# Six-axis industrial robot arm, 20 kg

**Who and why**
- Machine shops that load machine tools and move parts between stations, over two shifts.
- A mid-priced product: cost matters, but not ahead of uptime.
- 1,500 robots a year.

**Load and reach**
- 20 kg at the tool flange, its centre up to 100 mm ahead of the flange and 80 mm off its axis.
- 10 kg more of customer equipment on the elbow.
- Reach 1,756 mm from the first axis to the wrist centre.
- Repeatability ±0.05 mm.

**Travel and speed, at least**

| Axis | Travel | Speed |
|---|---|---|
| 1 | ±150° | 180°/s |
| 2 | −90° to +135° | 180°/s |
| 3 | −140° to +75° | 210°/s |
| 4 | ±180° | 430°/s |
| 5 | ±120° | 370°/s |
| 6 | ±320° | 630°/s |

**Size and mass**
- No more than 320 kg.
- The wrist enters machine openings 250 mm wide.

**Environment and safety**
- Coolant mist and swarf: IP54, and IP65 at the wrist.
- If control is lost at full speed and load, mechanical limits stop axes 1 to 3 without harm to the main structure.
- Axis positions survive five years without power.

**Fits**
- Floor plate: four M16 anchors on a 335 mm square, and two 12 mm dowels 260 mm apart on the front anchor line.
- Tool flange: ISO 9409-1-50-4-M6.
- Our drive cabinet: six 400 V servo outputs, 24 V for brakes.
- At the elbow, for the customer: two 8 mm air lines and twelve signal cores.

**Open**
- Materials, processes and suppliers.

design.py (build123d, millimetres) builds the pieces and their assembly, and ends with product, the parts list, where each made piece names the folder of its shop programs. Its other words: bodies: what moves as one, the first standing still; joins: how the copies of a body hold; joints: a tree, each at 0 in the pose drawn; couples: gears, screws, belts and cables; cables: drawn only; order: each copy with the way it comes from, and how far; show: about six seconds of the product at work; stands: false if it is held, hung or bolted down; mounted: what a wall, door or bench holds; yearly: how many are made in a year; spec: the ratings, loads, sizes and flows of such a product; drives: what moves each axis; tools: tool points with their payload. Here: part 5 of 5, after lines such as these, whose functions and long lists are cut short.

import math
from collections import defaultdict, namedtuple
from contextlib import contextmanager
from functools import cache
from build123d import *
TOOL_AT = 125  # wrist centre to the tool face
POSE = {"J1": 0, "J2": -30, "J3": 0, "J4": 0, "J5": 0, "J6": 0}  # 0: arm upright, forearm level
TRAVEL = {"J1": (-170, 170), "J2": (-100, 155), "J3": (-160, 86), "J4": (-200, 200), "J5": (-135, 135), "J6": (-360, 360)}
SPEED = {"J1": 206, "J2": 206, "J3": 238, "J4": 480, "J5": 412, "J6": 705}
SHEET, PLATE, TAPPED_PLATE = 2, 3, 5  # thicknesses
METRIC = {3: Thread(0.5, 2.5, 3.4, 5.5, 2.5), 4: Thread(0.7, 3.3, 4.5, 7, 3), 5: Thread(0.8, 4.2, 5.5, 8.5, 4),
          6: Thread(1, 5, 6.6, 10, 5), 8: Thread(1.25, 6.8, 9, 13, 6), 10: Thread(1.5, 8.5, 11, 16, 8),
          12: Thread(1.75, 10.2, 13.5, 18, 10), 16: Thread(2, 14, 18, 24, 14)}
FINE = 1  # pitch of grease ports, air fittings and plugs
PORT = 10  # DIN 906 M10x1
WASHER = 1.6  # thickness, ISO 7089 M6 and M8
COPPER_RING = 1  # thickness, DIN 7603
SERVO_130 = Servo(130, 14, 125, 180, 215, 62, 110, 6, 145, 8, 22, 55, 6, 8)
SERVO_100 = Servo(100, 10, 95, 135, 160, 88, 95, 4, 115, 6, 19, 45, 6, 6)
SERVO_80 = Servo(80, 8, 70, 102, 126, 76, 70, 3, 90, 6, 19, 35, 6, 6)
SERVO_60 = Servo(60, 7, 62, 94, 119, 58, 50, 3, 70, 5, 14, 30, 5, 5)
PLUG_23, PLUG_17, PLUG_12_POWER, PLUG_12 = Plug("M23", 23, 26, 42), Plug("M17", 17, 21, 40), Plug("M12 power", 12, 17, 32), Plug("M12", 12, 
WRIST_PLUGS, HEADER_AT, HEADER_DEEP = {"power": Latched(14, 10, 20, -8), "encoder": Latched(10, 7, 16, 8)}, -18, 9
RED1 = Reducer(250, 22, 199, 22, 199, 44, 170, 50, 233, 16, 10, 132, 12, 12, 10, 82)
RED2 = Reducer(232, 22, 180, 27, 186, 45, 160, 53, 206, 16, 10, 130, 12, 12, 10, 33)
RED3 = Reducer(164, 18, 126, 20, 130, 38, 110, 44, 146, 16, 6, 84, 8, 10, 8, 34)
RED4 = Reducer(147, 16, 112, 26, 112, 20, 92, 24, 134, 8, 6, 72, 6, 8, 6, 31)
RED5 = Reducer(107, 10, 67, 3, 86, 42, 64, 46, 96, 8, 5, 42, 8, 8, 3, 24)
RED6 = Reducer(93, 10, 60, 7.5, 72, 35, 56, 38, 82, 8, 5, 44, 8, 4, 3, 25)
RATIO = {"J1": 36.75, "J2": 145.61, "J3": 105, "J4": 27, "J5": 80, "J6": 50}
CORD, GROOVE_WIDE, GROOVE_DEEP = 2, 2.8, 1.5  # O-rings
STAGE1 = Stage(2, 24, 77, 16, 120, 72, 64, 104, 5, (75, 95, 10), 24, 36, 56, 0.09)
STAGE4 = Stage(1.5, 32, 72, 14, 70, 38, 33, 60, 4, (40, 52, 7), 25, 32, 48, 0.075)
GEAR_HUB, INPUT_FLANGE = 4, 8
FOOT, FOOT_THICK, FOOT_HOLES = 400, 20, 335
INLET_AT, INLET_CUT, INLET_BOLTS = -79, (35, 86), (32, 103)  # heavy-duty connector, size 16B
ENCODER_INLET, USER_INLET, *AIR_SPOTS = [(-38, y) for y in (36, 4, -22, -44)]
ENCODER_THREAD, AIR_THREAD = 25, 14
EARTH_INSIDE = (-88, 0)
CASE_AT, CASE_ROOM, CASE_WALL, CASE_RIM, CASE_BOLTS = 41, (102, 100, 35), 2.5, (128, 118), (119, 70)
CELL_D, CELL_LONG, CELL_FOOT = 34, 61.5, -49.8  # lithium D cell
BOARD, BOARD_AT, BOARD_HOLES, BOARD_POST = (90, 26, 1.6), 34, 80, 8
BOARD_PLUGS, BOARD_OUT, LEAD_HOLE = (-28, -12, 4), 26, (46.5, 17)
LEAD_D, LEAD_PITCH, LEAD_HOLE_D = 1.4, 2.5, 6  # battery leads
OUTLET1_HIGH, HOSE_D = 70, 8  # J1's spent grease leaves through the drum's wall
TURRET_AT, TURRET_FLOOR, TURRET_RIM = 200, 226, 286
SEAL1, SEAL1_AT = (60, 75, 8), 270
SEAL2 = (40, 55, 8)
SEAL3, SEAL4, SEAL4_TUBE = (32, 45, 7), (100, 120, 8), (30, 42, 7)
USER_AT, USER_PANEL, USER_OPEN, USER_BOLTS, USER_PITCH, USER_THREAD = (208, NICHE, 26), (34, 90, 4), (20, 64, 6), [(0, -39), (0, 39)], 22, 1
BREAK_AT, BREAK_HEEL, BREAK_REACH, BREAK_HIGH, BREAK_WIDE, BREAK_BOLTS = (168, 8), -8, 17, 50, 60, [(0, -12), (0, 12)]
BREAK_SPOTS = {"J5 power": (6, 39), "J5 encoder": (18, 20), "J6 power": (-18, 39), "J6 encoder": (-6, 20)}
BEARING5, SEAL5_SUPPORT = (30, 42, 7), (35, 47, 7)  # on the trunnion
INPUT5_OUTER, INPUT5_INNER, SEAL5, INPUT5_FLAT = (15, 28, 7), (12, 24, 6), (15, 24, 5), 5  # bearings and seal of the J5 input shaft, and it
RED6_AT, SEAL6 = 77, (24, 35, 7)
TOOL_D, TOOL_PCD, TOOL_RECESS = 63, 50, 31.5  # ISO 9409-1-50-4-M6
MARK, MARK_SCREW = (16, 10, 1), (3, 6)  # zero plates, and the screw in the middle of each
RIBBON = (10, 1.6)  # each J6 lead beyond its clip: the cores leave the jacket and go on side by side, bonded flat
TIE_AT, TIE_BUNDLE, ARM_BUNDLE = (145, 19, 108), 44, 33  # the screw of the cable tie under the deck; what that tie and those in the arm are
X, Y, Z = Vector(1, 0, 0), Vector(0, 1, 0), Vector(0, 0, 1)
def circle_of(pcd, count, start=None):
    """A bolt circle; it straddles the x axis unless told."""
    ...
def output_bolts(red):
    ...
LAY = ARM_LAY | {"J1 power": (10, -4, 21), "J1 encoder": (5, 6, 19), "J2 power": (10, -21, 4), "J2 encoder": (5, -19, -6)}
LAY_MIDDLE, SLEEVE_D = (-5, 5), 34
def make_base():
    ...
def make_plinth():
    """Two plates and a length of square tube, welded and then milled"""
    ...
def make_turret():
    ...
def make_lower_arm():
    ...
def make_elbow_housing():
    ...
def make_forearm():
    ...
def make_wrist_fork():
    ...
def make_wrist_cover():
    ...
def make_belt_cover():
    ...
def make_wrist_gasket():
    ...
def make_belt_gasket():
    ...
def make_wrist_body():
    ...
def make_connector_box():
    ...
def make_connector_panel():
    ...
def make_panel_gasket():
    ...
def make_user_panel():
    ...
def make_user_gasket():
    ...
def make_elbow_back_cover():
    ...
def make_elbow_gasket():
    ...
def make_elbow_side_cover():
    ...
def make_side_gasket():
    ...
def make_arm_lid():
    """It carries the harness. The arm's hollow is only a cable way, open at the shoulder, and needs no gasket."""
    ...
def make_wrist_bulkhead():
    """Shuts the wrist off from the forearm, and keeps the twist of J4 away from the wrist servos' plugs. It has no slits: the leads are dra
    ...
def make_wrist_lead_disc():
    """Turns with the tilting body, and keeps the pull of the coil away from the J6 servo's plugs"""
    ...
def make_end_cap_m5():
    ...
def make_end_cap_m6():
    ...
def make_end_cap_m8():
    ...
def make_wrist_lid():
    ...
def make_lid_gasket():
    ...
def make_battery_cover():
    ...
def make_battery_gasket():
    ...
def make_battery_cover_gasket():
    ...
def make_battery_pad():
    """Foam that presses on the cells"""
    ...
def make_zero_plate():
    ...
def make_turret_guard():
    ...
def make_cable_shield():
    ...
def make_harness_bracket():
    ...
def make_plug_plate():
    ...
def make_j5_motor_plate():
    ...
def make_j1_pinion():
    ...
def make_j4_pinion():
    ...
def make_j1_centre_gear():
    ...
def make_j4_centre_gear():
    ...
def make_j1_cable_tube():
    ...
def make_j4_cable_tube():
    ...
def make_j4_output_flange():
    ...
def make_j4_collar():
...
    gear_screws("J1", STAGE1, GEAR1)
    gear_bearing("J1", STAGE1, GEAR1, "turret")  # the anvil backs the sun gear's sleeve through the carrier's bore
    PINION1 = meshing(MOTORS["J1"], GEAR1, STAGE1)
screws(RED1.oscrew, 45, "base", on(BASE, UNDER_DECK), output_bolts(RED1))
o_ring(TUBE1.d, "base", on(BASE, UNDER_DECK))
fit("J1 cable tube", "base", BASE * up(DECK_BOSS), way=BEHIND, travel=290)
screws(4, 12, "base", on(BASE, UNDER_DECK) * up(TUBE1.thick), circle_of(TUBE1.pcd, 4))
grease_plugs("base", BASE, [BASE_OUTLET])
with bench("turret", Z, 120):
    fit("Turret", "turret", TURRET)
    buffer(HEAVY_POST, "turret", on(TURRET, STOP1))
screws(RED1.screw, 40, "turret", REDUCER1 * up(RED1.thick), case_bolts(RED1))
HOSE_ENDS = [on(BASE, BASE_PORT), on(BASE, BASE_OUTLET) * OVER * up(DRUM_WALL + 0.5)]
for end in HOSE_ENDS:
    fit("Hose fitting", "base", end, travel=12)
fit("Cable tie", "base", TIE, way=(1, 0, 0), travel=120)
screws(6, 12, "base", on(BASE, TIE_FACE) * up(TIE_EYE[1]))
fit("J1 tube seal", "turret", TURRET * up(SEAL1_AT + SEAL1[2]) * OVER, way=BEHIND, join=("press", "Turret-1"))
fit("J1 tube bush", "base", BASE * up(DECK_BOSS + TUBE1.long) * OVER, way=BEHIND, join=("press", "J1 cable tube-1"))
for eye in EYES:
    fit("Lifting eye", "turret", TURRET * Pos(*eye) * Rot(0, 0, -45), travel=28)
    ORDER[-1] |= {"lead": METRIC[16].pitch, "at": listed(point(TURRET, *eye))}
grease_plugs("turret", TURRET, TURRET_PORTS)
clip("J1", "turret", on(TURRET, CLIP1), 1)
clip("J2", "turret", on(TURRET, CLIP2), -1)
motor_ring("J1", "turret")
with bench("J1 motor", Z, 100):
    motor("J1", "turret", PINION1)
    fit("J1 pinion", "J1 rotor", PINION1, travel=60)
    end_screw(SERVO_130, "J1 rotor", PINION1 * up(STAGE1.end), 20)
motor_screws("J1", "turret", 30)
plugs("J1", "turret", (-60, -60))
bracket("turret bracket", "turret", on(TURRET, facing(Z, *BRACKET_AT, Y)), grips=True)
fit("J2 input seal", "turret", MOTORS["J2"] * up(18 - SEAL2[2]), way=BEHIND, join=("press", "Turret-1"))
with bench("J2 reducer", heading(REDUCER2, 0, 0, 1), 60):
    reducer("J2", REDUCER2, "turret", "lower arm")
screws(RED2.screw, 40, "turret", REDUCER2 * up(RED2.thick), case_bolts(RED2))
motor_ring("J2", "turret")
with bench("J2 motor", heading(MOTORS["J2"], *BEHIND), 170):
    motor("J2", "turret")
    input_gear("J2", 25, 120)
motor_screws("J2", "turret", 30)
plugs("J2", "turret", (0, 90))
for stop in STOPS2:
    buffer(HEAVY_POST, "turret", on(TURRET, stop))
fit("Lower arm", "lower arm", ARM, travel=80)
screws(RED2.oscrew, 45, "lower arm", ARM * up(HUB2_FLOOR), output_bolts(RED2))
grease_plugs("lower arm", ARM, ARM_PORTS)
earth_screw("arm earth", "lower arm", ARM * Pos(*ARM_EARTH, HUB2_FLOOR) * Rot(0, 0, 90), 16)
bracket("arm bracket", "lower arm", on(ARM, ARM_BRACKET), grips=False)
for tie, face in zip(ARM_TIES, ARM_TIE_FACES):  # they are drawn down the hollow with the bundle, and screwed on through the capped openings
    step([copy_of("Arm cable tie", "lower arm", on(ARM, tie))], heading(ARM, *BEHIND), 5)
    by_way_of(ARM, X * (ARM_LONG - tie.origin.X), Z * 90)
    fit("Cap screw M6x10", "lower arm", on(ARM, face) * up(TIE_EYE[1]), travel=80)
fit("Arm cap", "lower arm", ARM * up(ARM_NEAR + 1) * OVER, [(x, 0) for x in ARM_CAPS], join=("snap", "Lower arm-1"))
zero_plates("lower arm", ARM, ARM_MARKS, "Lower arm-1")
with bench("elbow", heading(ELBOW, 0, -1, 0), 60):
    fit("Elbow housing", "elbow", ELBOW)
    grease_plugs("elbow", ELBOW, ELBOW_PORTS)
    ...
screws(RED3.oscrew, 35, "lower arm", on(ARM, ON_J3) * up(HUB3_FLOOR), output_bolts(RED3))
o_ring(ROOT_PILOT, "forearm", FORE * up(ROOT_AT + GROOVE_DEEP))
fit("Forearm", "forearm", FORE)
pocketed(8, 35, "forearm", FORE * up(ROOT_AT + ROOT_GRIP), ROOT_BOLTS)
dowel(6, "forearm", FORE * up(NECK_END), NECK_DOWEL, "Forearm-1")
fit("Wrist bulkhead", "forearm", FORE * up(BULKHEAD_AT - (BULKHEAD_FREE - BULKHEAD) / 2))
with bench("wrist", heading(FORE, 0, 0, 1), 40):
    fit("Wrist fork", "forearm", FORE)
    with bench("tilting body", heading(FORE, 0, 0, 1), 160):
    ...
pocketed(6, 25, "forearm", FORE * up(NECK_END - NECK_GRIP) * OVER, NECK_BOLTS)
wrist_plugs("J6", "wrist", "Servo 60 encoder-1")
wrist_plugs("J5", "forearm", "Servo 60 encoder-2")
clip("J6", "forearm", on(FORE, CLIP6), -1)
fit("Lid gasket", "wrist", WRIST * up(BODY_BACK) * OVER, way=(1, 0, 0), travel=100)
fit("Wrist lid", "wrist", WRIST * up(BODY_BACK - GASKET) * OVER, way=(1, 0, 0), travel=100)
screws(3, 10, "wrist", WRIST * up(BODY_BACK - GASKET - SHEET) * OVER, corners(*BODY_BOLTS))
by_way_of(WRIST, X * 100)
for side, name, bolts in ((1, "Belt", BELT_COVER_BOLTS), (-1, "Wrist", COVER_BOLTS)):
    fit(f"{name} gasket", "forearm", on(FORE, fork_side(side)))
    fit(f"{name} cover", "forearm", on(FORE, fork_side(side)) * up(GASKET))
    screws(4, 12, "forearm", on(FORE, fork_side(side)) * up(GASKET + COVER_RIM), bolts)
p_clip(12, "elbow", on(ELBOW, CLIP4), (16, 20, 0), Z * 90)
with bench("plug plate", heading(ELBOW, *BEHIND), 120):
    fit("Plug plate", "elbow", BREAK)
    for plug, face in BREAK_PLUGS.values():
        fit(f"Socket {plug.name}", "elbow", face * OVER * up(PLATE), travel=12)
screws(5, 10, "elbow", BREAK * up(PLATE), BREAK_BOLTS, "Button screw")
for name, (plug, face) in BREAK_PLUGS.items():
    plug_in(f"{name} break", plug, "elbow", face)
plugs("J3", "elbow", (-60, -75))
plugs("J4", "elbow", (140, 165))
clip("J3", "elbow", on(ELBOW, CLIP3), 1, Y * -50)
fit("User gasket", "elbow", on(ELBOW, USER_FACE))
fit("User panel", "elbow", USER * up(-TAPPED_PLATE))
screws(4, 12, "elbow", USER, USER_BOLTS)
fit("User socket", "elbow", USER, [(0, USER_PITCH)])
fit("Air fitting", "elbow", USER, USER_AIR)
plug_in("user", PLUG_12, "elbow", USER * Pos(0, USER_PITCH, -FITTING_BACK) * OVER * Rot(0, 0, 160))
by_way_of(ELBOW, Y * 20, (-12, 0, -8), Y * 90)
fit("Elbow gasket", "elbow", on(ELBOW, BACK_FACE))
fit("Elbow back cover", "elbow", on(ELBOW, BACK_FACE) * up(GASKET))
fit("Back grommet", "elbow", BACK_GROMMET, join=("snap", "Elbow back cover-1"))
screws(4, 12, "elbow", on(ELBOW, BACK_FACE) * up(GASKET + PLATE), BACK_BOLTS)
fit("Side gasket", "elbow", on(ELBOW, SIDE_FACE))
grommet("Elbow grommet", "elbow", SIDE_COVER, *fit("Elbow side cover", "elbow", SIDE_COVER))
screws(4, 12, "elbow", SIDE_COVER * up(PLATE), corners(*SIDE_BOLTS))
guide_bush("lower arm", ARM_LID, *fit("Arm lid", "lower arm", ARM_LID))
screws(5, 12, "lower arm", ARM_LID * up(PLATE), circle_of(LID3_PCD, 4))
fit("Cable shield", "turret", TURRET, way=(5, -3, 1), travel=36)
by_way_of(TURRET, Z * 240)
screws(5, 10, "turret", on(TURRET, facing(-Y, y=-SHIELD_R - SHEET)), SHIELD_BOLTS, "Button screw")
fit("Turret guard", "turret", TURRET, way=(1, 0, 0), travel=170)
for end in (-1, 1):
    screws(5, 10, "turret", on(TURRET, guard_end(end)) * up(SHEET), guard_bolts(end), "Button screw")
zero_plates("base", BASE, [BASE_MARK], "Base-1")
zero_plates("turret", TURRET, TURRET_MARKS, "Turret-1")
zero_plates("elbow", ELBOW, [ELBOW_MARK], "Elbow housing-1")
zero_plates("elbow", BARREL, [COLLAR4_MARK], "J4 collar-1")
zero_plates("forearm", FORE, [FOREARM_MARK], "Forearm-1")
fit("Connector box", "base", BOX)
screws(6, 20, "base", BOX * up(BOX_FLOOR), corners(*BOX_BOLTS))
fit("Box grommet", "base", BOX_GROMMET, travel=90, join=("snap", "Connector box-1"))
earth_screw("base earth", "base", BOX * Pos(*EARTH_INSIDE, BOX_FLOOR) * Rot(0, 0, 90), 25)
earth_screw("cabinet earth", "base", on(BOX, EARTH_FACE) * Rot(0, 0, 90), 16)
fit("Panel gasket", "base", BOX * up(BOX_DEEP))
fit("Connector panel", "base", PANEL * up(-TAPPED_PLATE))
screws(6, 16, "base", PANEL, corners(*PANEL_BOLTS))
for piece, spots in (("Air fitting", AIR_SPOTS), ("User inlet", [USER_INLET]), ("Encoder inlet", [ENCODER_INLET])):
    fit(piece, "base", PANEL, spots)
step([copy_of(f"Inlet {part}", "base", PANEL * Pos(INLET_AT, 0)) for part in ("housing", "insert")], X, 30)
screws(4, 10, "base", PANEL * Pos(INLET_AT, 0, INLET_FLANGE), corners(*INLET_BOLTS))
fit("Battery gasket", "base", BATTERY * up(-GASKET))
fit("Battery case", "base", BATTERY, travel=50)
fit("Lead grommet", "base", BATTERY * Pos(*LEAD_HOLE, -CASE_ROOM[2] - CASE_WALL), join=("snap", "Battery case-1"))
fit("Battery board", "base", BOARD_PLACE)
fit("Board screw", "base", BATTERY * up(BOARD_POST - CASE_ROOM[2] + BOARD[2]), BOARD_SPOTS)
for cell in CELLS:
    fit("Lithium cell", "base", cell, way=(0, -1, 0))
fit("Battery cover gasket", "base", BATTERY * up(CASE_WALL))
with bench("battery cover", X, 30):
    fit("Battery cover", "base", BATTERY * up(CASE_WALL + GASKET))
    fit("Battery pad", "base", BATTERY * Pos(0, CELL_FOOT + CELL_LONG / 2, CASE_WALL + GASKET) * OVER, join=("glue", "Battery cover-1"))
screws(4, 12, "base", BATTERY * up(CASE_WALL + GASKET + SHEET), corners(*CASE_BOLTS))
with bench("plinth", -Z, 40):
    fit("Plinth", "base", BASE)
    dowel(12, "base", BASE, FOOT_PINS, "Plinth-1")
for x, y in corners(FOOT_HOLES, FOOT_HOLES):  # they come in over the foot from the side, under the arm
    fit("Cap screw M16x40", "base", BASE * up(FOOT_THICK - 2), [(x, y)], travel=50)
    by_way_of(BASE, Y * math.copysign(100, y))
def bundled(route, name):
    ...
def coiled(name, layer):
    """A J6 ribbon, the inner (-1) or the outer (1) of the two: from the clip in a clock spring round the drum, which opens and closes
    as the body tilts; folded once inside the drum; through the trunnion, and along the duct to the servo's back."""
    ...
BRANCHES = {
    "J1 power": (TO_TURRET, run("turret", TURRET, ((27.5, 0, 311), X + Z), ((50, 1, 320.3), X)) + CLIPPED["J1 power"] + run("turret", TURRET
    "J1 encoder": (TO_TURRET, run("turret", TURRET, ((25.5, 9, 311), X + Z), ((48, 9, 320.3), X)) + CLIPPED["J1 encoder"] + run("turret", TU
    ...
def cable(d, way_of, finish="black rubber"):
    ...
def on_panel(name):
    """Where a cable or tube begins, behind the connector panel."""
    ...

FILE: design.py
def harness():
    cables = []
    for name, (route, branch) in BRANCHES.items():
        d, way_of = LAY[name][0], run("base", PANEL, (on_panel(name), -Z)) + bundled(route, name)
        if name in BREAK_SPOTS:
            aside, high = BREAK_SPOTS[name]
            over = run("elbow", BREAK, ((-1, 0.7 * aside - 1, high / 2 + 52), (1, aside / 50, -0.1)), ((BREAK_REACH + 3, aside, 0.7 * high + 43), (1, 0, high / 40 - 1)))
            cables.append(cable(d, way_of + over + OUTLETS[f"{name} break"]))
            way_of = []
        finish = "dark blue plastic" if name.startswith("air") else "green plastic" if name.endswith("earth") else "black rubber"
        if name.startswith("J6"):
            cables.append(cable(d, way_of + branch))
            d, way_of, branch = RIBBON[1], [], coiled(name, -1 if name.endswith("power") else 1)
        cables.append(cable(d, way_of + branch + OUTLETS.get(name, []), finish))
    # A wrap-round fabric sleeve covers the bundle from the turret to the elbow
    cables.append(cable(SLEEVE_D, SLEEVED, "black fabric"))
    down, out = (run("base", end, ((0, 0, NIPPLE_LONG), Z * way)) for end, way in zip(HOSE_ENDS, (1, -1)))
    cables.append(cable(HOSE_D, down + run("base", BASE, ((0, 60, OUTLET1_HIGH + 10), Y - Z), ((0, 84, OUTLET1_HIGH), Y)) + out, "white plastic"))
    earth = run("base", PANEL, ((INLET_AT - 10, 34, -INLET_BACK), -Z)) + run("base", BOX, ((EARTH_INSIDE[0], 39, 33), -Z)) + OUTLETS["base earth"]
    cables.append(cable(4.5, earth, "green plastic"))
    # The keyed plugs on the battery leads aren't drawn: each lead ends in its socket on the board
    top, board = CELL_FOOT + CELL_LONG, BOARD_POST - CASE_ROOM[2] + BOARD[2]
    for pole, finish in ((-LEAD_PITCH / 2, "red plastic"), (LEAD_PITCH / 2, "black plastic")):
        for k, x in zip((-1, 0, 1), BOARD_PLUGS):
            lead = run("base", BATTERY, ((k * CELL_PITCH + pole, top, -10), Y), ((x + pole, BOARD_AT - 5, board + 8), -Z), ((x + pole, BOARD_AT - 5, board), -Z))
            cables.append(cable(LEAD_D, lead, finish))
        lead = run("base", BATTERY, ((BOARD_OUT + pole, BOARD_AT - 5, board), Z), ((36 + pole, 23, board + 15), (1, -0.5, 0)), ((LEAD_HOLE[0] + pole, LEAD_HOLE[1], board), -Z),
                   ((LEAD_HOLE[0] + pole, LEAD_HOLE[1], -40), -Z), ((LEAD_HOLE[0] + pole, 30, -50), Y), ((LEAD_HOLE[0] + pole, 58, -46), (0, 1, 0.4)))
        cables.append(cable(LEAD_D, lead + run("base", PANEL, ((ENCODER_INLET[0], ENCODER_INLET[1] + 9 + pole, -FITTING_BACK), Z)), finish))
    return cables


# ================================================================ list of pieces
YELLOW = "#f0aa12 paint"
# The foundry stress-relieves the iron and tempers the A356 to T6 before they are milled
IRON, CAST_ALUMINIUM, SHEET_STEEL, GEAR_STEEL = "ductile iron", "aluminium A356", "steel DC01", "case-hardening steel 16MnCr5"
MADE = [
    (IRON, YELLOW, ["Base", "Turret", "Lower arm"]),
    (CAST_ALUMINIUM, YELLOW, ["Connector box", "Elbow housing", "Forearm", "Wrist fork", "Wrist cover", "Belt cover", "Wrist body"]),
    ("mild steel S235", YELLOW, ["Connector panel"]),
    (SHEET_STEEL, YELLOW, ["Battery cover", "Turret guard", "Cable shield", "Harness bracket", "Arm lid", "Elbow back cover", "Elbow side cover", "Wrist lid"]),
    (SHEET_STEEL, "zinc steel", ["J5 motor plate", "Plug plate"]),
    ("mild steel S235", "dark grey paint", ["User panel", "Plinth"]),
    ("stainless steel 304", "stainless steel", ["Zero plate"]),
    (GEAR_STEEL, "bright steel", ["J1 pinion", "J1 centre gear", "J4 pinion", "J4 centre gear"]),
    ("steel C45", "blackened steel", ["J1 cable tube", "J4 cable tube", "End cap M5", "End cap M6", "End cap M8"]),
    ("alloy steel 42CrMo4", "blackened steel", ["Stop post", "J3 stop post"]),
    ("steel C45", "#e08a14 paint", ["J4 output flange"]),
    ("steel C45", "nickel", ["Tool flange", "J5 trunnion"]),
    ("aluminium 6061-T6", YELLOW, ["J4 collar", "J6 adapter"]),
    ("aluminium 6061-T6", "anodised aluminium", ["J5 input cover", "J5 bearing cap"]),
    ("acetal (POM)", "black plastic", ["J1 tube bush", "J4 tube bush"]),
    ("foam", "black foam", ["Panel gasket", "Battery gasket", "Battery cover gasket", "Elbow gasket", "Side gasket", "User gasket", "Lid gasket"]),  # closed-cell NBR
    ("rubber NBR", "black rubber", ["Wrist gasket", "Belt gasket"]),
    ("rubber NBR", "black rubber", ["Wrist bulkhead", "Wrist lead disc", "Harness grommet", "Elbow grommet", "Back grommet", "Box grommet", "Arm cap"]),
    ("rubber NBR", "grey rubber", ["Stop buffer"]),
    ("foam", "black foam", ["Battery pad"]),
    ("ABS", "black plastic", ["Battery case"]),
    ("FR4", "green", ["Battery board"]),
]
MOTOR_GREY = "#5c5a5c paint"
INLET = "heavy-duty connector size 16B, bulkhead housing with two levers and modular insert, 500 V, 6 x 40 A, 20 x 16 A, 8 x 10 A and earth"
# Watts, rated N m, grams
SERVO_DATA = {SERVO_130: (3000, 9.55, 12000), SERVO_100: (1500, 4.8, 5800), SERVO_80: (750, 2.39, 2900), SERVO_60: (400, 1.27, 1450)}
# Kind, rated and peak N m, grams, efficiency of the whole train
REDUCER_DATA = {"J1": ("cycloidal reducer, hollow, size 100", 980, 2450, 19500, 0.8), "J2": ("cycloidal reducer with input gear, size 125", 1225, 3062, 15500, 0.8),
                "J3": ("cycloidal reducer with input gear, size 42", 412, 1029, 6500, 0.8), "J4": ("cycloidal reducer, hollow, size 10, 147 x 50, bore 31", 98, 245, 4600, 0.75),
                "J5": ("strain wave reducer, full-length cup unit 25, 107 x 52, wave generator on a shaft", 63, 137, 1500, 0.7),
                "J6": ("strain wave reducer, full-length cup unit 20, 93 x 45.5, wave generator with Oldham hub", 25, 56, 980, 0.7)}


def thread(d, start, end, male=False, pitch=None):
    return {"male": male, "d": d, "pitch": pitch or METRIC[d].pitch, "from": listed(start), "to": listed(end)}


def bought(name, material, finish, grams, threads=()):
    return {"bought": name, "material": material, "finish": finish, "grams": round(grams, 1), **({"threads": list(threads)} if threads else {})}


def tip_thread(servo):
    return [thread(servo.tip, (0, 0, servo.reach), (0, 0, servo.reach - 2.5 * servo.tip))]


def in_panel(d):
    return thread(d, (0, 0, 0), (0, 0, -FITTING_BACK), True, FINE)


def drive_pieces():
    pieces = {}
    for servo, (watts, torque, grams) in SERVO_DATA.items():
        name = f"AC servo motor, flange {servo.side}, 400 V {watts} W, {torque} N m, with shaft seal, 24 V spring brake and multi-turn absolute encoder"
        name += ", latching headers on its back" * (servo is SERVO_60)
        power, signal = ((), ()) if servo is SERVO_60 else ([thread(plug.thread, at.origin, at.offset(plug.thread / 2).origin, True, FINE)] for plug, at in motor_plugs(servo))
        pieces[f"Servo {servo.side} stator"] = bought(name, "steel", MOTOR_GREY, 0.55 * grams)
        pieces[f"Servo {servo.side} rotor"] = bought(name, "alloy steel", "bright steel", 0.24 * grams, tip_thread(servo))
        pieces[f"Servo {servo.side} brake"] = bought(name, "steel", MOTOR_GREY, 0.17 * grams, power)
        pieces[f"Servo {servo.side} encoder"] = bought(name, "aluminium", MOTOR_GREY, 0.04 * grams, signal)
        long = key_size(servo)[0]
        pieces[f"Key {servo.key}x{long}"] = bought(f"parallel key DIN6885 A {servo.key} x {servo.key} x {long}, steel C45", "steel C45", "bright steel", 0.0075 * servo.key ** 2 * long)
    for joint, (kind, rated, _, grams, _) in REDUCER_DATA.items():
        red, stage, name = REDUCERS[joint], {"J1": STAGE1, "J4": STAGE4}.get(joint), f"{kind}, {RATIO[joint]} to 1, {rated} N m, with output bearing"
        bolts = [thread(red.oscrew, (x, y, red.top), (x, y, red.top - 2 * red.oscrew)) for x, y in output_bolts(red)]
        driven = [thread(stage.screw, (x, y, -red.back - 2 - INPUT_FLANGE), (x, y, -red.back - 2)) for x, y in circle_of(stage.pcd, 6)] if stage else []
        pieces[f"{joint} reducer case"] = bought(name, "alloy steel", "blackened steel" if joint == "J6" else "grey steel", 0.42 * grams)
        pieces[f"{joint} reducer output"] = bought(name, "bearing steel", "bright steel", 0.53 * grams, bolts)
        pieces[f"{joint} reducer input"] = bought(name, "alloy steel", "bright steel", 0.05 * grams, tip_thread(SERVO_60) if joint == "J5" else driven)
    for piece, name, grams in (("J1 gear bearing", "6815, 75 x 95 x 10", 150), ("J4 gear bearing", "6808, 40 x 52 x 7", 34), ("J5 support bearing", "6806-2RS, 30 x 42 x 7", 26),
                               ("J5 input bearing", "6902, 15 x 28 x 7", 16), ("J5 pilot bearing", "6901, 12 x 24 x 6", 11)):
        for ring in ("inner", "outer"):
            pieces[f"{piece} {ring} ring"] = bought(f"deep-groove ball bearing {name}", "bearing steel", "bright steel", grams / 2)
    for piece, size in (("J1 tube", SEAL1), ("J2 input", SEAL2), ("J3 input", SEAL3), ("J4 output", SEAL4), ("J4 tube", SEAL4_TUBE),
                        ("J5 input", SEAL5), ("J5 support", SEAL5_SUPPORT), ("J6 input", SEAL6)):
        pieces[f"{piece} seal"] = bought("rotary shaft seal {} x {} x {}, type AS, FKM".format(*size), "rubber FKM", "brown rubber", 0.002 * (size[1] ** 2 - size[0] ** 2) * size[2])
    power = "6 poles with leading earth, 630 V"
    for plug, rating, grams in ((PLUG_23, f"{power} 30 A", 95), (PLUG_17, f"{power} 20 A", 55), (PLUG_12_POWER, f"M-coded, {power} 8 A", 28), (PLUG_12, "A-coded, 12 poles, 30 V 1.5 A", 22)):
        nut, male = (thread(plug.thread, (0, 0, 0), (0, 0, z), z < 0, FINE) for z in (plug.thread / 2 + 1, -PLATE - plug.thread / 2))
        pieces[f"Plug {plug.name}"] = bought(f"angled keyed plug M{plug.thread} with cable clamp, {rating}", "zinc", "dark grey plastic", grams, [nut])
        if f"Socket {plug.name}" in PLACES:
            pieces[f"Socket {plug.name}"] = bought(f"panel socket M{plug.thread}x1, {rating}", "brass", "nickel", 12, [male])
    return pieces

def all_pieces():
    pieces = {name: {"folder": name.lower().replace(" ", "_"), "material": material, "finish": finish} for material, finish, names in MADE for name in names}
    pieces |= drive_pieces()
    pieces |= {
        "Motor pulley": bought("timing pulley HTD 5M, 24 teeth, 9 mm belt, bore 14, keyway, long hub", "aluminium", "aluminium", 48),
        "Reducer pulley": bought("timing pulley HTD 5M, 24 teeth, 9 mm belt, bore 12 with a flat", "aluminium", "aluminium", 32),
        "Timing belt": bought("timing belt round-tooth 5 mm, 9 wide, endless, 450 long, 90 teeth", "rubber", "black rubber", 14) | {"flexible": True},
        "Tension bolt": {"bought": "ISO4017 M4x30"},
        "Board screw": {"bought": "TAPPING 2.9x6.5"},
        "Grease plug": bought("taper screw plug DIN906 M10x1, steel, hexagon socket 5", "mild steel S235", "blackened steel", 3.9, [thread(PORT, (0, 0, 0), (0, 0, -8), True, FINE)]),
        "Lifting eye": bought("eye bolt DIN580 M16, 700 kg, steel C15E, zinc-plated", "forged steel C15E", "zinc steel", 273, [thread(16, (0, 0, -27), (0, 0, 0), True)]),
        "Lead grommet": bought("blind membrane grommet for a 6 mm hole in a 2.5 mm wall, pierced for two leads", "rubber", "black rubber", 0.2),
        "Cable tie": bought("cable tie 7.6 x 370, screw eye M6, nylon, 540 N", "pa66", "black plastic", 5.1),
        "Arm cable tie": bought("cable tie 7.6 x 200, screw eye M6, nylon, 540 N", "pa66", "black plastic", 3.6),
        "Guide bush": bought("split snap bushing for a 44 mm hole in a 3 mm wall, bore 38, nylon", "pa66", "black plastic", 5.4),
        "Sealing ring M8": bought("flat sealing ring DIN 7603 8 x 12 x 1, copper, for M8", "copper", "copper", 0.5),
        "Sealing ring M6": bought("flat sealing ring DIN 7603 6 x 10 x 1, copper, for M6", "copper", "copper", 0.4),
        "Sealing ring M5": bought("flat sealing ring DIN 7603 5 x 9 x 1, copper, for M5", "copper", "copper", 0.4),
        "Air fitting": bought("push-in bulkhead fitting M14x1, 8 mm tube, 10 bar", "brass", "nickel", 24, [in_panel(AIR_THREAD)]),
        "Hose fitting": bought("push-in grease fitting M10x1 taper, 8 mm tube, hexagon socket, 40 bar", "brass", "nickel", 16, [thread(PORT, (0, 0, 0), (0, 0, -7), True, FINE)]),
        "User socket": bought("circular feed-through socket M16x1, 12 poles, 24 V 1 A", "zinc", "black plastic", 34,
                              [in_panel(USER_THREAD), thread(PLUG_12.thread, (0, 0, -FITTING_BACK), (0, 0, -FITTING_BACK - PLUG_12.thread / 2), True, FINE)]),
        "User inlet": bought("circular panel connector M16x1, 12 pins, 24 V 1 A", "zinc", "black plastic", 30, [in_panel(USER_THREAD)]),
        "Encoder inlet": bought("screened circular panel connector M25x1, 26 pins, 50 V 2 A", "zinc", "nickel", 75, [in_panel(ENCODER_THREAD)]),
        "Inlet housing": bought(INLET, "aluminium", "grey paint", 230),
        "Inlet insert": bought(INLET, "PC", "black plastic", 150),
        "Wrist power plug": bought("keyed latching plug, 4.2 mm pitch, 6 shrouded poles with leading earth, 600 V 9 A", "pa66", "white plastic", 4),
        "Wrist encoder plug": bought("keyed latching plug, 2 mm pitch, 8 poles, 50 V 3 A", "pa66", "black plastic", 1.5),
        "Earth lug": bought("crimp cable lug DIN 46234 8-6, for M8 and 2.5 to 6 mm2", "copper", "nickel", 3),
        "Spring washer M8": bought("spring lock washer M8, DIN 7980, square section, 8.1 x 12.7 x 2", "spring steel", "nickel", 1.1),
        "Lithium cell": bought("primary lithium cell ER34615, size D, 3.6 V 19 Ah, with lead and keyed plug", "steel", "purple plastic", 107),
    }
    for d in (10, 12, 14):
        name = f"P-clip {d} mm, band 12 wide, rubber-lined steel, M5"
        pieces[f"P-clip {d} band"] = bought(name, "zinc steel", "zinc steel", 2.6 + 0.26 * d)
        pieces[f"P-clip {d} liner"] = bought(name, "rubber", "black rubber", 0.11 * d) | {"flexible": True}
    for d, grams in ((6, 1), (8, 1.8)):
        pieces[f"Hard washer M{d}"] = bought(f"hardened washer M{d}, ISO 7089, 300 HV", "steel C45", "blackened steel", grams)
    standards = {"Cap screw": ("ISO4762 {}", "blackened steel"), "Button screw": ("ISO7380 {}", "zinc steel"), "Earth screw": ("ISO4762 {}", "nickel"), "Nut": ("ISO4032 {}", "zinc steel"),
                 "Washer": ("ISO7089 {}", "zinc steel"), "Dowel": ("ISO2338 {}", "bright steel"), "O-ring": (f"ORING {{}}x{CORD}", "black rubber"),
                 "Zero plate screw": ("ISO7380 {}", "blackened steel")}
    for name in [name for name in PLACES if name not in pieces]:
        kind, size = name.rsplit(" ", 1)
        pieces[name] = {"bought": standards[kind][0].format(f"{size}x{2 * int(size)}" if kind == "Dowel" else size), "finish": standards[kind][1]}
    return pieces


# ================================================================ joints and drives
# Axis: the link before, the link behind, the link that carries the motor, a point, the positive sense
AXES = {"J1": ("base", "turret", "turret", point(TURRET, 0, 0, TURRET_AT), Z),
        "J2": ("turret", "lower arm", "turret", REDUCER2.position, heading(SHOULDER, 0, -1, 0)),
        "J3": ("lower arm", "elbow", "elbow", REDUCER3.position, heading(ELBOW, 0, -1, 0)),
        "J4": ("elbow", "forearm", "elbow", REDUCER4.position, heading(FORE, 0, 0, 1)),
        "J5": ("forearm", "wrist", "forearm", WRIST.position, heading(FORE, 0, -1, 0)),
        "J6": ("wrist", "flange", "wrist", REDUCER6.position, heading(WRIST, 0, 0, 1))}
SPUR = {"J1": STAGE1.large / STAGE1.small, "J4": STAGE4.large / STAGE4.small}


def hinges():
    joints = []
    for joint, (before, behind, carrier, at, axis) in AXES.items():
        joints.append({"name": joint, "type": "hinge", "on": before, "moves": behind, "at": listed(at), "axis": listed(axis), "range": [end - POSE[joint] for end in TRAVEL[joint]]})
        shafts = {f"{joint} rotor": MOTORS[joint].position, f"{joint} centre gear": at, f"{joint} input": INPUT5.position}
        joints += [{"name": body, "type": "hinge", "on": carrier, "moves": body, "at": listed(spot), "axis": listed(axis)} for body, spot in shafts.items() if body in BODIES]
    return joints


def reduction(joint, shaft, sense):
    return {"follows": f"{joint} {shaft}", "drive": joint, "ratio": sense * RATIO[joint], "between": [f"{joint} reducer input-1", f"{joint} reducer output-1"], "unit": True}


def drive(joint):
    """What the motor gives through the gearing, and no more than the reducer bears."""
    servo, (_, rated, peak, _, efficiency) = SERVOS[joint], REDUCER_DATA[joint]
    torque = SERVO_DATA[servo][1] * RATIO[joint] * SPUR.get(joint, 1) * efficiency
    rotor = BODIES[f"{joint} rotor"][0]
    return {"joint": joint, "by": [rotor.replace("rotor", "stator"), rotor], "rated": int(min(torque, rated)), "peak": int(min(3 * torque, peak)), "speed": SPEED[joint], "brake": True}


if __name__ == "__main__":
    def copies(name, piece):
        return [place * piece for place in PLACES[name]]

    assembly = Compound(children=[
        *copies("Base", make_base()),  # Base
        *copies("Plinth", make_plinth()),  # Plinth
        *copies("Turret", make_turret()),  # Turret
        *copies("Lower arm", make_lower_arm()),  # Lower arm
        *copies("Connector box", make_connector_box()),  # Connector box
        *copies("Elbow housing", make_elbow_housing()),  # Elbow housing
        *copies("Forearm", make_forearm()),  # Forearm
        *copies("Wrist fork", make_wrist_fork()),  # Wrist fork
        *copies("Wrist cover", make_wrist_cover()),  # Wrist cover
        *copies("Wrist body", make_wrist_body()),  # Wrist body
        *copies("Connector panel", make_connector_panel()),  # Connector panel
        *copies("Battery cover", make_battery_cover()),  # Battery cover
        *copies("Turret guard", make_turret_guard()),  # Turret guard
        *copies("Cable shield", make_cable_shield()),  # Cable shield
        *copies("Harness bracket", make_harness_bracket()),  # Harness bracket
        *copies("Arm lid", make_arm_lid()),  # Arm lid
        *copies("Elbow back cover", make_elbow_back_cover()),  # Elbow back cover
        *copies("Elbow side cover", make_elbow_side_cover()),  # Elbow side cover
        *copies("Wrist lid", make_wrist_lid()),  # Wrist lid
        *copies("J5 motor plate", make_j5_motor_plate()),  # J5 motor plate
        *copies("User panel", make_user_panel()),  # User panel
        *copies("Zero plate", make_zero_plate()),  # Zero plate
        *copies("J1 pinion", make_j1_pinion()),  # J1 pinion
        *copies("J1 centre gear", make_j1_centre_gear()),  # J1 centre gear
        *copies("J4 pinion", make_j4_pinion()),  # J4 pinion
        *copies("J4 centre gear", make_j4_centre_gear()),  # J4 centre gear
        *copies("J1 cable tube", make_j1_cable_tube()),  # J1 cable tube
        *copies("J4 cable tube", make_j4_cable_tube()),  # J4 cable tube
        *copies("J5 trunnion", make_j5_trunnion()),  # J5 trunnion
        *copies("J4 output flange", make_j4_output_flange()),  # J4 output flange
        *copies("Tool flange", make_tool_flange()),  # Tool flange
        *copies("J6 adapter", make_j6_adapter()),  # J6 adapter
        *copies("Panel gasket", make_panel_gasket()),  # Panel gasket
        *copies("Battery gasket", make_battery_gasket()),  # Battery gasket
        *copies("Elbow gasket", make_elbow_gasket()),  # Elbow gasket
        *copies("Wrist gasket", make_wrist_gasket()),  # Wrist gasket
        *copies("Arm cap", make_arm_cap()),  # Arm cap
        *copies("Stop buffer", make_stop_buffer()),  # Stop buffer
        *copies("Battery pad", make_battery_pad()),  # Battery pad
        *copies("Battery case", make_battery_case()),  # Battery case
        *copies("Battery board", make_battery_board()),  # Battery board
        *copies("Stop post", make_stop_post()),  # Stop post
        *copies("End cap M5", make_end_cap_m5()),  # End cap M5
        *copies("End cap M6", make_end_cap_m6()),  # End cap M6
        *copies("End cap M8", make_end_cap_m8()),  # End cap M8
        *copies("Battery cover gasket", make_battery_cover_gasket()),  # Battery cover gasket
        *copies("Side gasket", make_side_gasket()),  # Side gasket
        *copies("User gasket", make_user_gasket()),  # User gasket
        *copies("Lid gasket", make_lid_gasket()),  # Lid gasket
        *copies("Wrist bulkhead", make_wrist_bulkhead()),  # Wrist bulkhead
        *copies("Harness grommet", make_harness_grommet()),  # Harness grommet
        *copies("Elbow grommet", make_elbow_grommet()),  # Elbow grommet
        *copies("Back grommet", make_back_grommet()),  # Back grommet
        *copies("Box grommet", make_box_grommet()),  # Box grommet
        *copies("Wrist lead disc", make_wrist_lead_disc()),  # Wrist lead disc
        *copies("J5 input cover", make_j5_input_cover()),  # J5 input cover
        *copies("Plug plate", make_plug_plate()),  # Plug plate
        *copies("J1 tube bush", make_j1_tube_bush()),  # J1 tube bush
        *copies("J4 tube bush", make_j4_tube_bush()),  # J4 tube bush
        *copies("J4 collar", make_j4_collar()),  # J4 collar
        *copies("J5 bearing cap", make_j5_bearing_cap()),  # J5 bearing cap
        *copies("J3 stop post", make_j3_stop_post()),  # J3 stop post
        *copies("Belt cover", make_belt_cover()),  # Belt cover
        *copies("Belt gasket", make_belt_gasket()),  # Belt gasket
        *copies("Servo 130 stator", make_stator(SERVO_130)),  # Servo 130 stator
        *copies("Servo 130 rotor", make_rotor(SERVO_130)),  # Servo 130 rotor
        *copies("Servo 130 brake", make_brake(SERVO_130)),  # Servo 130 brake
        *copies("Servo 130 encoder", make_encoder(SERVO_130)),  # Servo 130 encoder
        *copies("Key 6x32", make_key(SERVO_130)),  # Key 6x32
        *copies("Servo 100 stator", make_stator(SERVO_100)),  # Servo 100 stator
        *copies("Servo 100 rotor", make_rotor(SERVO_100)),  # Servo 100 rotor
        *copies("Servo 100 brake", make_brake(SERVO_100)),  # Servo 100 brake
        *copies("Servo 100 encoder", make_encoder(SERVO_100)),  # Servo 100 encoder
        *copies("Key 6x28", make_key(SERVO_100)),  # Key 6x28
        *copies("Servo 80 stator", make_stator(SERVO_80)),  # Servo 80 stator
        *copies("Servo 80 rotor", make_rotor(SERVO_80)),  # Servo 80 rotor
        *copies("Servo 80 brake", make_brake(SERVO_80)),  # Servo 80 brake
        *copies("Servo 80 encoder", make_encoder(SERVO_80)),  # Servo 80 encoder
        *copies("Key 6x25", make_key(SERVO_80)),  # Key 6x25
        *copies("Servo 60 stator", make_stator(SERVO_60)),  # Servo 60 stator
        *copies("Servo 60 rotor", make_rotor(SERVO_60)),  # Servo 60 rotor
        *copies("Servo 60 brake", make_brake(SERVO_60)),  # Servo 60 brake
        *copies("Servo 60 encoder", make_encoder(SERVO_60)),  # Servo 60 encoder
        *copies("Key 5x12", make_key(SERVO_60)),  # Key 5x12
        *copies("J1 reducer case", make_reducer_case(RED1)),  # J1 reducer case
        *copies("J1 reducer output", make_reducer_output(RED1)),  # J1 reducer output
        *copies("J1 reducer input", make_hollow_input(RED1, STAGE1)),  # J1 reducer input
        *copies("J2 reducer case", make_reducer_case(RED2)),  # J2 reducer case
        *copies("J2 reducer output", make_reducer_output(RED2)),  # J2 reducer output
        *copies("J2 reducer input", make_input_gear(SERVO_130, SEAL2[0], 1.5, 18, 148)),  # J2 reducer input
        *copies("J3 reducer case", make_reducer_case(RED3)),  # J3 reducer case
        *copies("J3 reducer output", make_reducer_output(RED3)),  # J3 reducer output
        *copies("J3 reducer input", make_input_gear(SERVO_100, SEAL3[0], 1.25, 18, 84)),  # J3 reducer input
        *copies("J4 reducer case", make_reducer_case(RED4)),  # J4 reducer case
        *copies("J4 reducer output", make_reducer_output(RED4)),  # J4 reducer output
        *copies("J4 reducer input", make_hollow_input(RED4, STAGE4)),  # J4 reducer input
        *copies("J5 reducer case", make_reducer_case(RED5)),  # J5 reducer case
        *copies("J5 reducer output", make_reducer_output(RED5)),  # J5 reducer output
        *copies("J5 reducer input", make_j5_wave_generator()),  # J5 reducer input
        *copies("J6 reducer case", make_reducer_case(RED6)),  # J6 reducer case
        *copies("J6 reducer output", make_reducer_output(RED6)),  # J6 reducer output
        *copies("J6 reducer input", make_j6_wave_generator()),  # J6 reducer input
        *copies("J1 gear bearing inner ring", make_inner_ring(*STAGE1.bearing)),  # J1 gear bearing inner ring
        *copies("J1 gear bearing outer ring", make_outer_ring(*STAGE1.bearing)),  # J1 gear bearing outer ring
        *copies("J4 gear bearing inner ring", make_inner_ring(*STAGE4.bearing)),  # J4 gear bearing inner ring
        *copies("J4 gear bearing outer ring", make_outer_ring(*STAGE4.bearing)),  # J4 gear bearing outer ring
        *copies("J5 support bearing inner ring", make_inner_ring(*BEARING5)),  # J5 support bearing inner ring
        *copies("J5 support bearing outer ring", make_outer_ring(*BEARING5)),  # J5 support bearing outer ring
        *copies("J5 input bearing inner ring", make_inner_ring(*INPUT5_OUTER)),  # J5 input bearing inner ring
        *copies("J5 input bearing outer ring", make_outer_ring(*INPUT5_OUTER)),  # J5 input bearing outer ring
        *copies("J5 pilot bearing inner ring", make_inner_ring(*INPUT5_INNER)),  # J5 pilot bearing inner ring
        *copies("J5 pilot bearing outer ring", make_outer_ring(*INPUT5_INNER)),  # J5 pilot bearing outer ring
        *copies("J1 tube seal", make_lip_seal(*SEAL1)),  # J1 tube seal
        *copies("J2 input seal", make_lip_seal(*SEAL2)),  # J2 input seal
        *copies("J3 input seal", make_lip_seal(*SEAL3)),  # J3 input seal
        *copies("J4 output seal", make_lip_seal(*SEAL4)),  # J4 output seal
        *copies("J4 tube seal", make_lip_seal(*SEAL4_TUBE)),  # J4 tube seal
        *copies("J5 input seal", make_lip_seal(*SEAL5)),  # J5 input seal
        *copies("J5 support seal", make_lip_seal(*SEAL5_SUPPORT)),  # J5 support seal
        *copies("J6 input seal", make_lip_seal(*SEAL6)),  # J6 input seal
        *copies("Plug M23", make_plug(PLUG_23)),  # Plug M23
        *copies("Plug M17", make_plug(PLUG_17)),  # Plug M17
        *copies("Plug M12 power", make_plug(PLUG_12_POWER)),  # Plug M12 power
        *copies("Socket M12 power", make_plate_socket(PLUG_12_POWER)),  # Socket M12 power
        *copies("Plug M12", make_plug(PLUG_12)),  # Plug M12
        *copies("Socket M12", make_plate_socket(PLUG_12)),  # Socket M12
        *copies("Wrist power plug", make_latched_plug(WRIST_PLUGS["power"])),  # Wrist power plug
        *copies("Wrist encoder plug", make_latched_plug(WRIST_PLUGS["encoder"])),  # Wrist encoder plug
        *copies("Motor pulley", make_motor_pulley()),  # Motor pulley
        *copies("Reducer pulley", make_reducer_pulley()),  # Reducer pulley
        *copies("Timing belt", make_timing_belt()),  # Timing belt
        *copies("Tension bolt", make_tension_bolt()),  # Tension bolt
        *copies("Board screw", make_board_screw()),  # Board screw
        *copies("Grease plug", make_grease_plug()),  # Grease plug
        *copies("Lifting eye", make_lifting_eye()),  # Lifting eye
        *copies("Lead grommet", make_lead_grommet()),  # Lead grommet
        *copies("Cable tie", make_cable_tie(TIE_BUNDLE)),  # Cable tie
        *copies("Arm cable tie", make_cable_tie(ARM_BUNDLE)),  # Arm cable tie
        *copies("Guide bush", make_guide_bush()),  # Guide bush
        *copies("P-clip 10 band", make_clip_band(10)),  # P-clip 10 band
        *copies("P-clip 10 liner", make_clip_liner(10)),  # P-clip 10 liner
        *copies("P-clip 12 band", make_clip_band(12)),  # P-clip 12 band
        *copies("P-clip 12 liner", make_clip_liner(12)),  # P-clip 12 liner
        *copies("P-clip 14 band", make_clip_band(14)),  # P-clip 14 band
        *copies("P-clip 14 liner", make_clip_liner(14)),  # P-clip 14 liner
        *copies("Sealing ring M8", make_washer(8.2, 12, COPPER_RING)),  # Sealing ring M8
        *copies("Sealing ring M6", make_washer(6.2, 10, COPPER_RING)),  # Sealing ring M6
        *copies("Sealing ring M5", make_washer(5.2, 9, COPPER_RING)),  # Sealing ring M5
        *copies("Air fitting", make_air_fitting()),  # Air fitting
        *copies("Hose fitting", make_hose_fitting()),  # Hose fitting
        *copies("User socket", make_user_socket()),  # User socket
        *copies("User inlet", make_round_inlet(USER_THREAD)),  # User inlet
        *copies("Encoder inlet", make_round_inlet(ENCODER_THREAD)),  # Encoder inlet
        *copies("Inlet housing", make_inlet_housing()),  # Inlet housing
        *copies("Inlet insert", make_inlet_insert()),  # Inlet insert
        *copies("Earth lug", make_earth_lug()),  # Earth lug
        *copies("Spring washer M8", make_washer(8.1, 12.7, 2)),  # Spring washer M8
        *copies("Lithium cell", make_cell()),  # Lithium cell
        *copies("Button screw M5x10", make_button_screw(5, 10)),  # Button screw M5x10
        *copies("Zero plate screw M3x6", make_button_screw(*MARK_SCREW)),  # Zero plate screw M3x6
        *copies("Button screw M5x12", make_button_screw(5, 12)),  # Button screw M5x12
        *copies("Button screw M6x30", make_button_screw(6, 30)),  # Button screw M6x30
        *copies("Button screw M8x20", make_button_screw(8, 20)),  # Button screw M8x20
        *copies("Cap screw M3x10", make_cap_screw(3, 10)),  # Cap screw M3x10
        *copies("Cap screw M4x10", make_cap_screw(4, 10)),  # Cap screw M4x10
        *copies("Cap screw M4x12", make_cap_screw(4, 12)),  # Cap screw M4x12
        *copies("Cap screw M4x20", make_cap_screw(4, 20)),  # Cap screw M4x20
        *copies("Cap screw M5x12", make_cap_screw(5, 12)),  # Cap screw M5x12
        *copies("Cap screw M5x16", make_cap_screw(5, 16)),  # Cap screw M5x16
        *copies("Cap screw M5x20", make_cap_screw(5, 20)),  # Cap screw M5x20
        *copies("Cap screw M5x25", make_cap_screw(5, 25)),  # Cap screw M5x25
        *copies("Cap screw M5x45", make_cap_screw(5, 45)),  # Cap screw M5x45

        *copies("Cap screw M6x10", make_cap_screw(6, 10)),  # Cap screw M6x10
        *copies("Cap screw M6x12", make_cap_screw(6, 12)),  # Cap screw M6x12
        *copies("Cap screw M6x16", make_cap_screw(6, 16)),  # Cap screw M6x16
        *copies("Cap screw M6x20", make_cap_screw(6, 20)),  # Cap screw M6x20
        *copies("Cap screw M6x25", make_cap_screw(6, 25)),  # Cap screw M6x25
        *copies("Cap screw M6x30", make_cap_screw(6, 30)),  # Cap screw M6x30
        *copies("Cap screw M6x40", make_cap_screw(6, 40)),  # Cap screw M6x40
        *copies("Cap screw M6x70", make_cap_screw(6, 70)),  # Cap screw M6x70
        *copies("Cap screw M8x16", make_cap_screw(8, 16)),  # Cap screw M8x16
        *copies("Cap screw M8x25", make_cap_screw(8, 25)),  # Cap screw M8x25
        *copies("Cap screw M8x30", make_cap_screw(8, 30)),  # Cap screw M8x30
        *copies("Cap screw M8x35", make_cap_screw(8, 35)),  # Cap screw M8x35
        *copies("Cap screw M8x110", make_cap_screw(8, 110)),  # Cap screw M8x110
        *copies("Cap screw M10x35", make_cap_screw(10, 35)),  # Cap screw M10x35
        *copies("Cap screw M10x40", make_cap_screw(10, 40)),  # Cap screw M10x40
        *copies("Cap screw M12x45", make_cap_screw(12, 45)),  # Cap screw M12x45
        *copies("Cap screw M16x40", make_cap_screw(16, 40)),  # Cap screw M16x40
        *copies("Dowel 3", make_dowel(3)),  # Dowel 3
        *copies("Dowel 4", make_dowel(4)),  # Dowel 4
        *copies("Dowel 6", make_dowel(6)),  # Dowel 6
        *copies("Dowel 8", make_dowel(8)),  # Dowel 8
        *copies("Dowel 10", make_dowel(10)),  # Dowel 10
        *copies("Dowel 12", make_dowel(12)),  # Dowel 12
        *copies("Earth screw M8x16", make_cap_screw(8, 16)),  # Earth screw M8x16
        *copies("Earth screw M8x25", make_cap_screw(8, 25)),  # Earth screw M8x25
        *copies("Nut M4", make_nut(4, 7, 3.2)),  # Nut M4
        *copies("Nut M5", make_nut(5, 8, 4.7)),  # Nut M5
        *copies("O-ring 29", make_o_ring(29)),  # O-ring 29
        *copies("O-ring 30", make_o_ring(30)),  # O-ring 30
        *copies("O-ring 52", make_o_ring(52)),  # O-ring 52
        *copies("O-ring 53", make_o_ring(53)),  # O-ring 53
        *copies("O-ring 56", make_o_ring(56)),  # O-ring 56
        *copies("O-ring 60", make_o_ring(60)),  # O-ring 60
        *copies("O-ring 61", make_o_ring(61)),  # O-ring 61
        *copies("O-ring 63", make_o_ring(63)),  # O-ring 63
        *copies("O-ring 65", make_o_ring(65)),  # O-ring 65
        *copies("O-ring 68", make_o_ring(68)),  # O-ring 68
        *copies("O-ring 72", make_o_ring(72)),  # O-ring 72
        *copies("O-ring 83", make_o_ring(83)),  # O-ring 83
        *copies("O-ring 90", make_o_ring(90)),  # O-ring 90
        *copies("O-ring 105", make_o_ring(105)),  # O-ring 105
        *copies("O-ring 107", make_o_ring(107)),  # O-ring 107
        *copies("O-ring 109", make_o_ring(109)),  # O-ring 109
        *copies("O-ring 112", make_o_ring(112)),  # O-ring 112
        *copies("O-ring 113", make_o_ring(113)),  # O-ring 113
        *copies("O-ring 127", make_o_ring(127)),  # O-ring 127
        *copies("O-ring 181", make_o_ring(181)),  # O-ring 181
        *copies("O-ring 200", make_o_ring(200)),  # O-ring 200
        *copies("Washer M4", make_washer(4.3, 9, 0.8)),  # Washer M4
        *copies("Washer M8", make_washer(8.4, 16, WASHER)),  # Washer M8
        *copies("Hard washer M6", make_washer(6.4, 12, WASHER)),  # Hard washer M6
        *copies("Hard washer M8", make_washer(8.4, 16, WASHER)),  # Hard washer M8
    ])

product = {
    "name": "Six-axis industrial robot arm, 20 kg, 1756 mm",
    "yearly": 1500,
    "pieces": all_pieces(),
    "bodies": dict(BODIES),
    "joins": JOINS,
    "joints": hinges(),  # the controller's ranges; the hard stops of J1 to J3 stand one degree beyond them
    "couples": [
        reduction("J1", "centre gear", -1), reduction("J2", "rotor", 1), reduction("J3", "rotor", -1),
        reduction("J4", "centre gear", 1), reduction("J5", "input", -1), reduction("J6", "rotor", -1),
        *[{"follows": f"{joint} rotor", "drive": f"{joint} centre gear", "ratio": -ratio, "between": [f"{joint} pinion-1", f"{joint} centre gear-1"]} for joint, ratio in SPUR.items()],
        {"follows": "J5 rotor", "drive": "J5 input", "between": ["Motor pulley-1", "Reducer pulley-1"], "belt": "Timing belt-1"},
    ],
    "drives": [drive(joint) for joint in AXES],
    # The 10 kg that the elbow's pad may carry besides is no tool load and is left out
    "tools": [{"on": "Tool flange-1", "at": listed(point(TOOL, 0, 0, TOOL_AT)), "payload_kg": 20}],
    # Supply, all from the cabinet through the three inlets at the base; its two-channel stop circuit cuts the drives and the brake rail:
    #   motor phases  six servo drives, 3 x 400 V, each with earth, in that axis' power cable; 18 contacts of the heavy-duty inlet:
    #                 J1, J2  8.9 A (27 peak) on 1.5 mm2, inlet 40 A, M23 plug 30 A
    #                 J3      4.7 A (14) on 1 mm2, inlet 16 A, M17 plug 20 A
    #                 J4      2.6 A (7.8) on 0.5 mm2, inlet 16 A, M12 power plug 8 A
    #                 J5, J6  1.5 A (4.5) on 0.5 mm2, inlet 16 A, M12 power plug 8 A in the elbow, latching plug 9 A on the servo
    #   brakes        24 V DC, one output of each drive, 0.3 to 1 A, on two more cores of the power cable; 12 more contacts, 30 of 34 in all
    #   encoders      5 V DC, 0.15 A each, and a serial pair to that drive's encoder input, in the encoder cable; 24 of the encoder inlet's
    #                 26 pins, and the screens on its shell
    #   backup        3.6 V, under 1 mA: three cells, the diodes and fuse of the battery board, its lead to the encoder inlet's last
    #                 two pins, and from a crimped splice on each, two cores of each encoder cable
    #   earth         the inlet's frame to the base and to the lower arm on 4 mm2, each on a screw of its own; turret, elbow,
    #                 fork and tilting body by the earth core of the servo that they carry; the cabinet's lead to the box's outer screw
    #   user          twelve cores, 24 V 1 A, from the user inlet, and two 8 mm air tubes, to the panel on the elbow
    "cables": harness(),
    "order": ORDER,
    "show": [{"move": {"J1": -45, "J2": 65, "J3": 15, "J5": 40}, "seconds": 1.3},
             {"move": {"J2": 80, "J3": 18, "J5": 22, "J6": 90}, "seconds": 0.7},
             {"move": {"J2": 35, "J3": 5, "J5": 80}, "seconds": 0.9},
             {"move": {"J1": 130, "J4": 90, "J5": 45, "J6": -90}, "seconds": 1.5},
             {"move": {"J2": 60, "J3": -25, "J4": 180, "J5": 5, "J6": -280}, "seconds": 1},
             {"move": dict.fromkeys(AXES, 0), "seconds": 1.4}],
    "stands": False,
    "mounted": ["Plinth-1"],
    # IP54 is the body's; the wrist, from its bulkhead on, is sealed for IP65
    "spec": {"grams": 314000, "ip": 54, "mates": [["Tool flange-1", f"PCD {TOOL_PCD}"], ["Plinth-1", f"holes {FOOT_HOLES}"]]},
}
